**Product**
A weld-in reducer that joins 1 1/2 in tube to 1 in tube in high-purity lines.

**Who needs it**
- Fitters in chip, drug and food plants.
- Lines carry nitrogen, argon, hydrogen, oxygen or pure water, or run under vacuum to 1e-5 mbar.
- Liquid or gas left at a change of tube size spoils purity.

**Must fit**
- 316L tube to ASTM A269: 38.1 x 1.24 mm and 25.4 x 1.24 mm, axes parallel.
- Square butt joints, welded by a closed orbital head without filler. Wall at each joint within 10 % of nominal.
- At least 30 mm of plain round length at each end: 19 mm for the weld head, the rest for cutting out and remaking a failed weld.

**Targets**
- Drains a level line, leaving no pool deeper than 0.2 mm.
- Can also be fitted at a pump inlet without trapping gas.
- Length up to 120 mm, mass up to 130 g.
- 60 bar up to 150 °C and 50 bar at 250 °C, with stresses to ASME B31.3.
- Service from -150 to 250 °C, with bake-out at 150 °C.
- Wetted surface Ra 0.3 µm or better everywhere, with nothing on it that can shed particles.
- Helium leak below 1e-8 mbar l/s.

**Business**
- 3,000 a year.
- Works cost under 45 dollars.
- Dedicated tooling under 5,000 dollars.

**Shop and suppliers**
We are a general metalworking firm: welding, sheet presses, grinding, CNC milling and turning, sawing, polishing and a clean packing room. Regular suppliers cast, forge, extrude, heat treat and finish metal.

The designer's answer:

**What the tubes already settle**

The tubes fix both ends. The large end is 38.1 mm outside with a 1.24 mm wall, so its bore is 35.62 mm. The small end is 25.4 mm outside with a 22.92 mm bore. A weld without filler melts only the metal present, so each rim must be a plain square face with the same wall as the tube. A collar or weld bevel would upset that match.

This leaves the way the passage narrows, the lengths, the wall between the ends and the way to make it.

Pressure is the main load. At 60 bar, with the large wall 10 % thin at 1.116 mm, the hoop stress by the B31.3 formula is 6.0 x (38.1 - 0.8 x 1.116) / (2 x 1.116) = 100 MPa. I take 115 MPa as the allowable stress for 316L up to 150 °C, so the tube's own wall is enough in the straight ends.

**A floor that drains**

The obvious reducer is a concentric cone. In a level line its small bore sits (35.62 - 22.92) / 2 = 6.35 mm above the floor of the large one. Liquid stands that deep in the large tube, against a limit of 0.2 mm. Turned over, it is no better: the same step at the top holds gas.

I therefore set the small axis 6.35 mm below the large one. The outsides of both ends then share one straight line along the bottom, and so do the bores. The passage closes in from the top and the sides, never from below. For a drain, the flat side goes down. At a pump inlet it goes up, so that gas can run out along a level roof. One part serves both uses, but the fitter must turn it the right way. The flat side shows which way that is.

**Lengths for the weld head and for a second weld**

Each end is 40 mm long to the corner of the taper. The outside blends use some of that, leaving 37.8 mm of plain cylinder at the large end and 36.8 mm at the small end. Both exceed the required 30 mm, and the surplus helps with heads that have wider collets.

The taper takes 28 mm, for 108 mm overall. Its crown falls 12.7 mm in that length, a slope of 24.4 degrees. A 12 mm taper would save length, but it would slope at 46.6 degrees. Hoop stress in a cone rises with 1 / cos of the slope: 1.10 at 24.4 degrees and 1.46 at 46.6. A longer taper would be gentler but would put more of the bore deep inside, where a cutter has to reach it.

The outside blends along the crown have radii of 10 mm at the shoulder and 15 mm at the neck. They lead into the cone without a sharp corner. In the bore the shoulder becomes a hollow of 8.76 mm radius, which a bull-nose cutter can follow and a polishing wheel can reach.

**More wall where the cone slopes**

An even 1.24 mm wall is weakest in the steep crown. With that wall 10 % thin, a simple cone estimate at 60 bar gives 6.0 x 38.1 / (2 x 1.116 x cos 24.4°) = 112 MPa. That is just inside 115 MPa and leaves almost nothing for bending at the blends.

I start the bore's taper 2 mm sooner than the outside's. This thickens the sloping crown to 1.24 + 2 x sin 24.4° = 2.07 mm without changing either weld face or the level floor. Even with 0.12 mm lost, the same estimate falls to about 64 MPa. The straight large end now governs the hoop stress.

The mass limit makes the outside follow the taper too. Leaving the outside at 38.1 mm over those 28 mm would save a milling operation but add about 9.5 cm³, or 75 g. The part would then weigh about 187 g, well over the limit.

**One piece of 316L**

The material is 316L, like the tubes. Its low carbon content suits a joint that is welded and left as it is, and it stays tough in the cold. I order the bar solution annealed, with 0.005 to 0.012 % sulphur, because sulphur changes how deep a weld without filler penetrates.

A rolled cone welded between two tubes would use little steel. It would also put two round seams and a lengthwise seam in the wetted wall. Each would need its bead polished flush and would be another place to leak. A casting risks pores in a 1.24 mm wall that must hold helium. I choose one piece of wrought metal.

**Bar or formed tube**

Necking a tube in eccentric dies over a mandrel is the thrifty way to make this shape. It needs a tube press, several stages of dies and an anneal afterwards. Our presses take flat sheet, and I don't expect such a die set to fit inside 5,000 dollars. A firm already equipped for tube forming should choose differently.

I cut the part from 40 mm bar. A 108 mm length weighs about 1.09 kg and the part weighs 112 g, so nine tenths of the steel becomes chips. That is the price of doing without dies. Annealed bar also avoids a furnace run after cutting, which could move the finished weld ends.

- **Large end:** face, turn and bore in one chucking, so that the outside and bore share an axis.
- **Small end:** hold the large end over a plug in soft jaws bored 6.35 mm off centre, then turn and bore. The 22.92 mm bore runs 74 mm deep, past the whole taper, so the lathe cuts the floor as one straight line.
- **Taper:** mill the outside from the small end and the bore from the large end. Nothing is undercut.
- **Finish:** tumble to break the rim edges by about 0.1 mm, which leaves about 1 mm of flat face to butt. Polish, then electropolish the bore to Ra 0.25 µm to remove smeared metal and grit. Passivate, test with helium, clean for oxygen and vacuum, cap and bag.

**Tolerances that protect the weld**

Diameters are held to js9 outside and JS9 in the bore. The large bore and both small-end diameters have a position tolerance of 0.08 mm from the large outside diameter. At worst the large wall is out by 0.0155 + 0.0155 + 0.04 = 0.071 mm. The small wall is out by 0.013 + 0.013 + 0.04 + 0.04 = 0.106 mm. The limit is 0.124 mm.

The same tolerances allow a step of 0.04 + 0.04 + 0.0155 + 0.013 = 0.11 mm on the floor between two parallel bores. The small bore may also tilt by 0.08 mm over its own 39 mm. The lathe carries that line 35 mm further in, which adds 0.07 mm where the bores meet: 0.18 mm at worst.

**Fitting it in the line**

There are no bought parts and nothing to assemble at the works. On site the fitter faces both tubes, turns the flat side as the drawing asks, purges, and welds the large joint. He then changes collets, welds the small joint, inspects both beads and leak tests the line.

**Check against the brief**

- **Tube fit and wall:** met; worst wall error 0.106 mm against 0.124 mm.
- **Plain length:** met; 36.8 mm outside at the small end, and 35.8 mm in the large end's bore, where the taper starts sooner.
- **Draining:** met inside the fitting with the flat side down, by a thin margin; worst step 0.18 mm against 0.2 mm. The milled taper must not cut below the turned floor, which is to be measured. The step at each weld also depends on the tube and the bead, and is to be tested.
- **No trapped gas:** met inside the fitting with the flat side up, with the same worst step; the welds are to be tested here too.
- **Length and mass:** met; 108 mm and 112 g.
- **Pressure:** hoop stress meets the limits. The straight end is good for 69 bar up to 150 °C and 61 bar at 250 °C, with the wall 10 % thin. Bending at the blends is to be proof tested, and the allowable stresses are to be checked against the current B31.3 tables.
- **Temperature:** met by the material; rated from -196 to 300 °C with pressure reduced above 150 °C. This covers the bake-out.
- **Wetted surface:** specified at Ra 0.25 µm; to be tested, above all in the taper, which is hardest to reach. That it sheds no particles isn't shown either; a particle count on cleaned parts has to settle it.
- **Leak and vacuum:** to be tested; every piece is held to 1e-9 mbar l/s.
- **Media:** met for nitrogen, argon, hydrogen and pure water; missed for oxygen. 316L suits the listed gases and pure water, but thin stainless steel can burn in oxygen under pressure, so the line must limit the pressure and speed of that gas. Both limits have to be worked out for the 1.24 mm wall by CGA G-4.4 and given as a separate oxygen rating, which may fall below 60 bar. The model below still rates oxygen at 69 bar like the other gases, and it can't be released for oxygen until that rating is in it. It is not for wet hydrochloric or hydrofluoric acid.
- **Works cost:** not costed. Annealed bar and the absence of a later furnace run serve it; the chips work against it. Bar, machine hours, polishing and leak testing must be priced against 45 dollars before release. The same hours must show whether the shop can make 3,000 a year, which is still open.
- **Tooling:** not costed. Soft jaws, plugs and cutters in place of forming dies serve it; their prices have yet to be added up against 5,000 dollars.

design.py (build123d, millimetres) builds the pieces and their assembly, and ends with product, the parts list, where each made piece names the folder of its shop programs. Its other words: order: each copy with the way it comes from, and how far; part_of: the larger machine; yearly: how many are made in a year; spec: the ratings, loads, sizes and flows of such a product; tolerances: datums, sizes and fits that matter, by piece.

FILE: design.py
from math import atan, cos, sin, tan

from build123d import *

LARGE_D = 38.1  # square butt weld end for 1 1/2 x 0.049 in tube, ASTM A269
SMALL_D = 25.4  # square butt weld end for 1 x 0.049 in tube, ASTM A269
WALL = 1.24  # both weld ends and the flat side
LARGE_LENGTH = 40
TAPER_LENGTH = 28
SMALL_LENGTH = 40
SHOULDER_R = 10  # convex blend from the large end into the taper
NECK_R = 15  # concave blend from the taper into the small end
BORE_LEAD = 2  # the bore tapers this much sooner, so the sloping wall is 2.1 thick against pressure

# Both ends lie on the flat side, z = 0, so the floor of the bore is level and drains.
LARGE_AXIS = LARGE_D / 2
SMALL_AXIS = SMALL_D / 2
LENGTH = LARGE_LENGTH + TAPER_LENGTH + SMALL_LENGTH
SLOPE = atan((LARGE_D - SMALL_D) / TAPER_LENGTH)
SHOULDER_X = LARGE_LENGTH - SHOULDER_R * tan(SLOPE / 2)
NECK_X = LENGTH - SMALL_LENGTH + NECK_R * tan(SLOPE / 2)


def blends(inset, lead, steps=4):
    """Points (x, z) of the shoulder and the neck along the crown, inset under the outer skin and lead nearer the large end."""
    angles = [SLOPE * k / steps for k in range(steps + 1)]
    convex, concave = SHOULDER_R - inset, NECK_R + inset
    shoulder = [(SHOULDER_X - lead + convex * sin(a), LARGE_D - SHOULDER_R + convex * cos(a)) for a in angles]
    neck = [(NECK_X - lead - concave * sin(a), SMALL_D + NECK_R - concave * cos(a)) for a in reversed(angles)]
    return shoulder, neck


def section(x, crown, floor):
    """The round section at x that reaches from the floor to the crown."""
    with BuildSketch(Plane((x, 0, (crown + floor) / 2), x_dir=(0, 0, -1), z_dir=(1, 0, 0))) as sketch:
        Circle((crown - floor) / 2)
    return sketch.sketch


def make_reducer():
    with BuildPart() as reducer:
        for inset, lead, mode in ((0, 0, Mode.ADD), (WALL, BORE_LEAD, Mode.SUBTRACT)):  # the outside, then the bore
            shoulder, neck = blends(inset, lead)
            extrude(section(*shoulder[0], inset), amount=lead - SHOULDER_X, mode=mode)  # large end
            for crown in (shoulder, [shoulder[-1], neck[0]], neck):  # shoulder, oblique cone, neck
                loft([section(x, z, inset) for x, z in crown], mode=mode)
            extrude(section(*neck[-1], inset), amount=LENGTH - NECK_X + lead, mode=mode)  # small end
    return reducer.part


if __name__ == "__main__":
    assembly = Compound(children=[
        Location((0, 0, 0)) * make_reducer(),  # Reducer-1
    ])

# Working pressure up to each temperature: the ASME B31.3 stress of 316L (115, 109, 103, 98 MPa) in the large end, its wall 10 % thin
BAR_UP_TO_C = {150: 69, 200: 65, 250: 61, 300: 58}
RATED_BAR = max(BAR_UP_TO_C.values())
RATED_C = [-196, max(BAR_UP_TO_C)]
BORE_RA = 0.25  # the whole wetted wall, electropolished
OUTSIDE_RA = 0.8  # satin

product = {
    "name": "Eccentric orbital weld reducer 38.1 x 25.4",
    "yearly": 3000,
    "part_of": "high-purity gas line",
    "pieces": {"Reducer": {"folder": "reducer", "material": "stainless steel 316L", "finish": "stainless steel"}},
    "order": [{"put": ["Reducer-1"]}],
    "spec": {
        "size": [LENGTH, LARGE_D, LARGE_D],
        "grams": 112,
        "mates": [["Reducer-1", f"tube {LARGE_D}", [0, 0, LARGE_AXIS], [-1, 0, 0]],
                  ["Reducer-1", f"tube {SMALL_D}", [LENGTH, 0, SMALL_AXIS], [1, 0, 0]]],
        "wetted": ["Reducer-1"],
        "wetted_ra": BORE_RA,  # at most, in the taper and its blends as in both ends
        "meets": ["N2", "Ar", "H2", "O2", "pure water"],
        "vacuum": ["Reducer-1"],
        "mbar": 1e-6,
        "helium_leak_mbar_l_s": 1e-9,  # at most; each piece is tested
        "bake_c": 150,
        "range_c": RATED_C,
        "celsius": RATED_C,
        "bar": RATED_BAR,
        "bar_up_to_c": BAR_UP_TO_C,
        "loads": [{"in": "Reducer-1", "bar": RATED_BAR}],
        "flows": [{"of": "nitrogen", "bar": RATED_BAR, "in": [2, 0, LARGE_AXIS], "out": [LENGTH - 2, 0, SMALL_AXIS], "bore": SMALL_D - 2 * WALL}],
    },
    "tolerances": {"Reducer": {
        "general": "ISO 2768-mK",
        "datums": [[0, 0, WALL / 2], [LARGE_LENGTH / 2, 0, LARGE_D]],
        "features": [  # together these keep the wall at each weld face within 10 %
            {"at": [LARGE_LENGTH / 2, 0, LARGE_D], "size": "js9", "ra": OUTSIDE_RA},
            {"at": [LARGE_LENGTH / 2, 0, LARGE_D - WALL], "size": "JS9", "position": 0.08, "ra": BORE_RA},
            {"at": [LENGTH - SMALL_LENGTH / 2, 0, SMALL_D], "size": "js9", "position": 0.08, "ra": OUTSIDE_RA},
            {"at": [LENGTH - SMALL_LENGTH / 2, 0, SMALL_D - WALL], "size": "JS9", "position": 0.08, "ra": BORE_RA},
            {"at": [LENGTH, 0, WALL / 2], "place": 0.1},
        ],
    }},
}
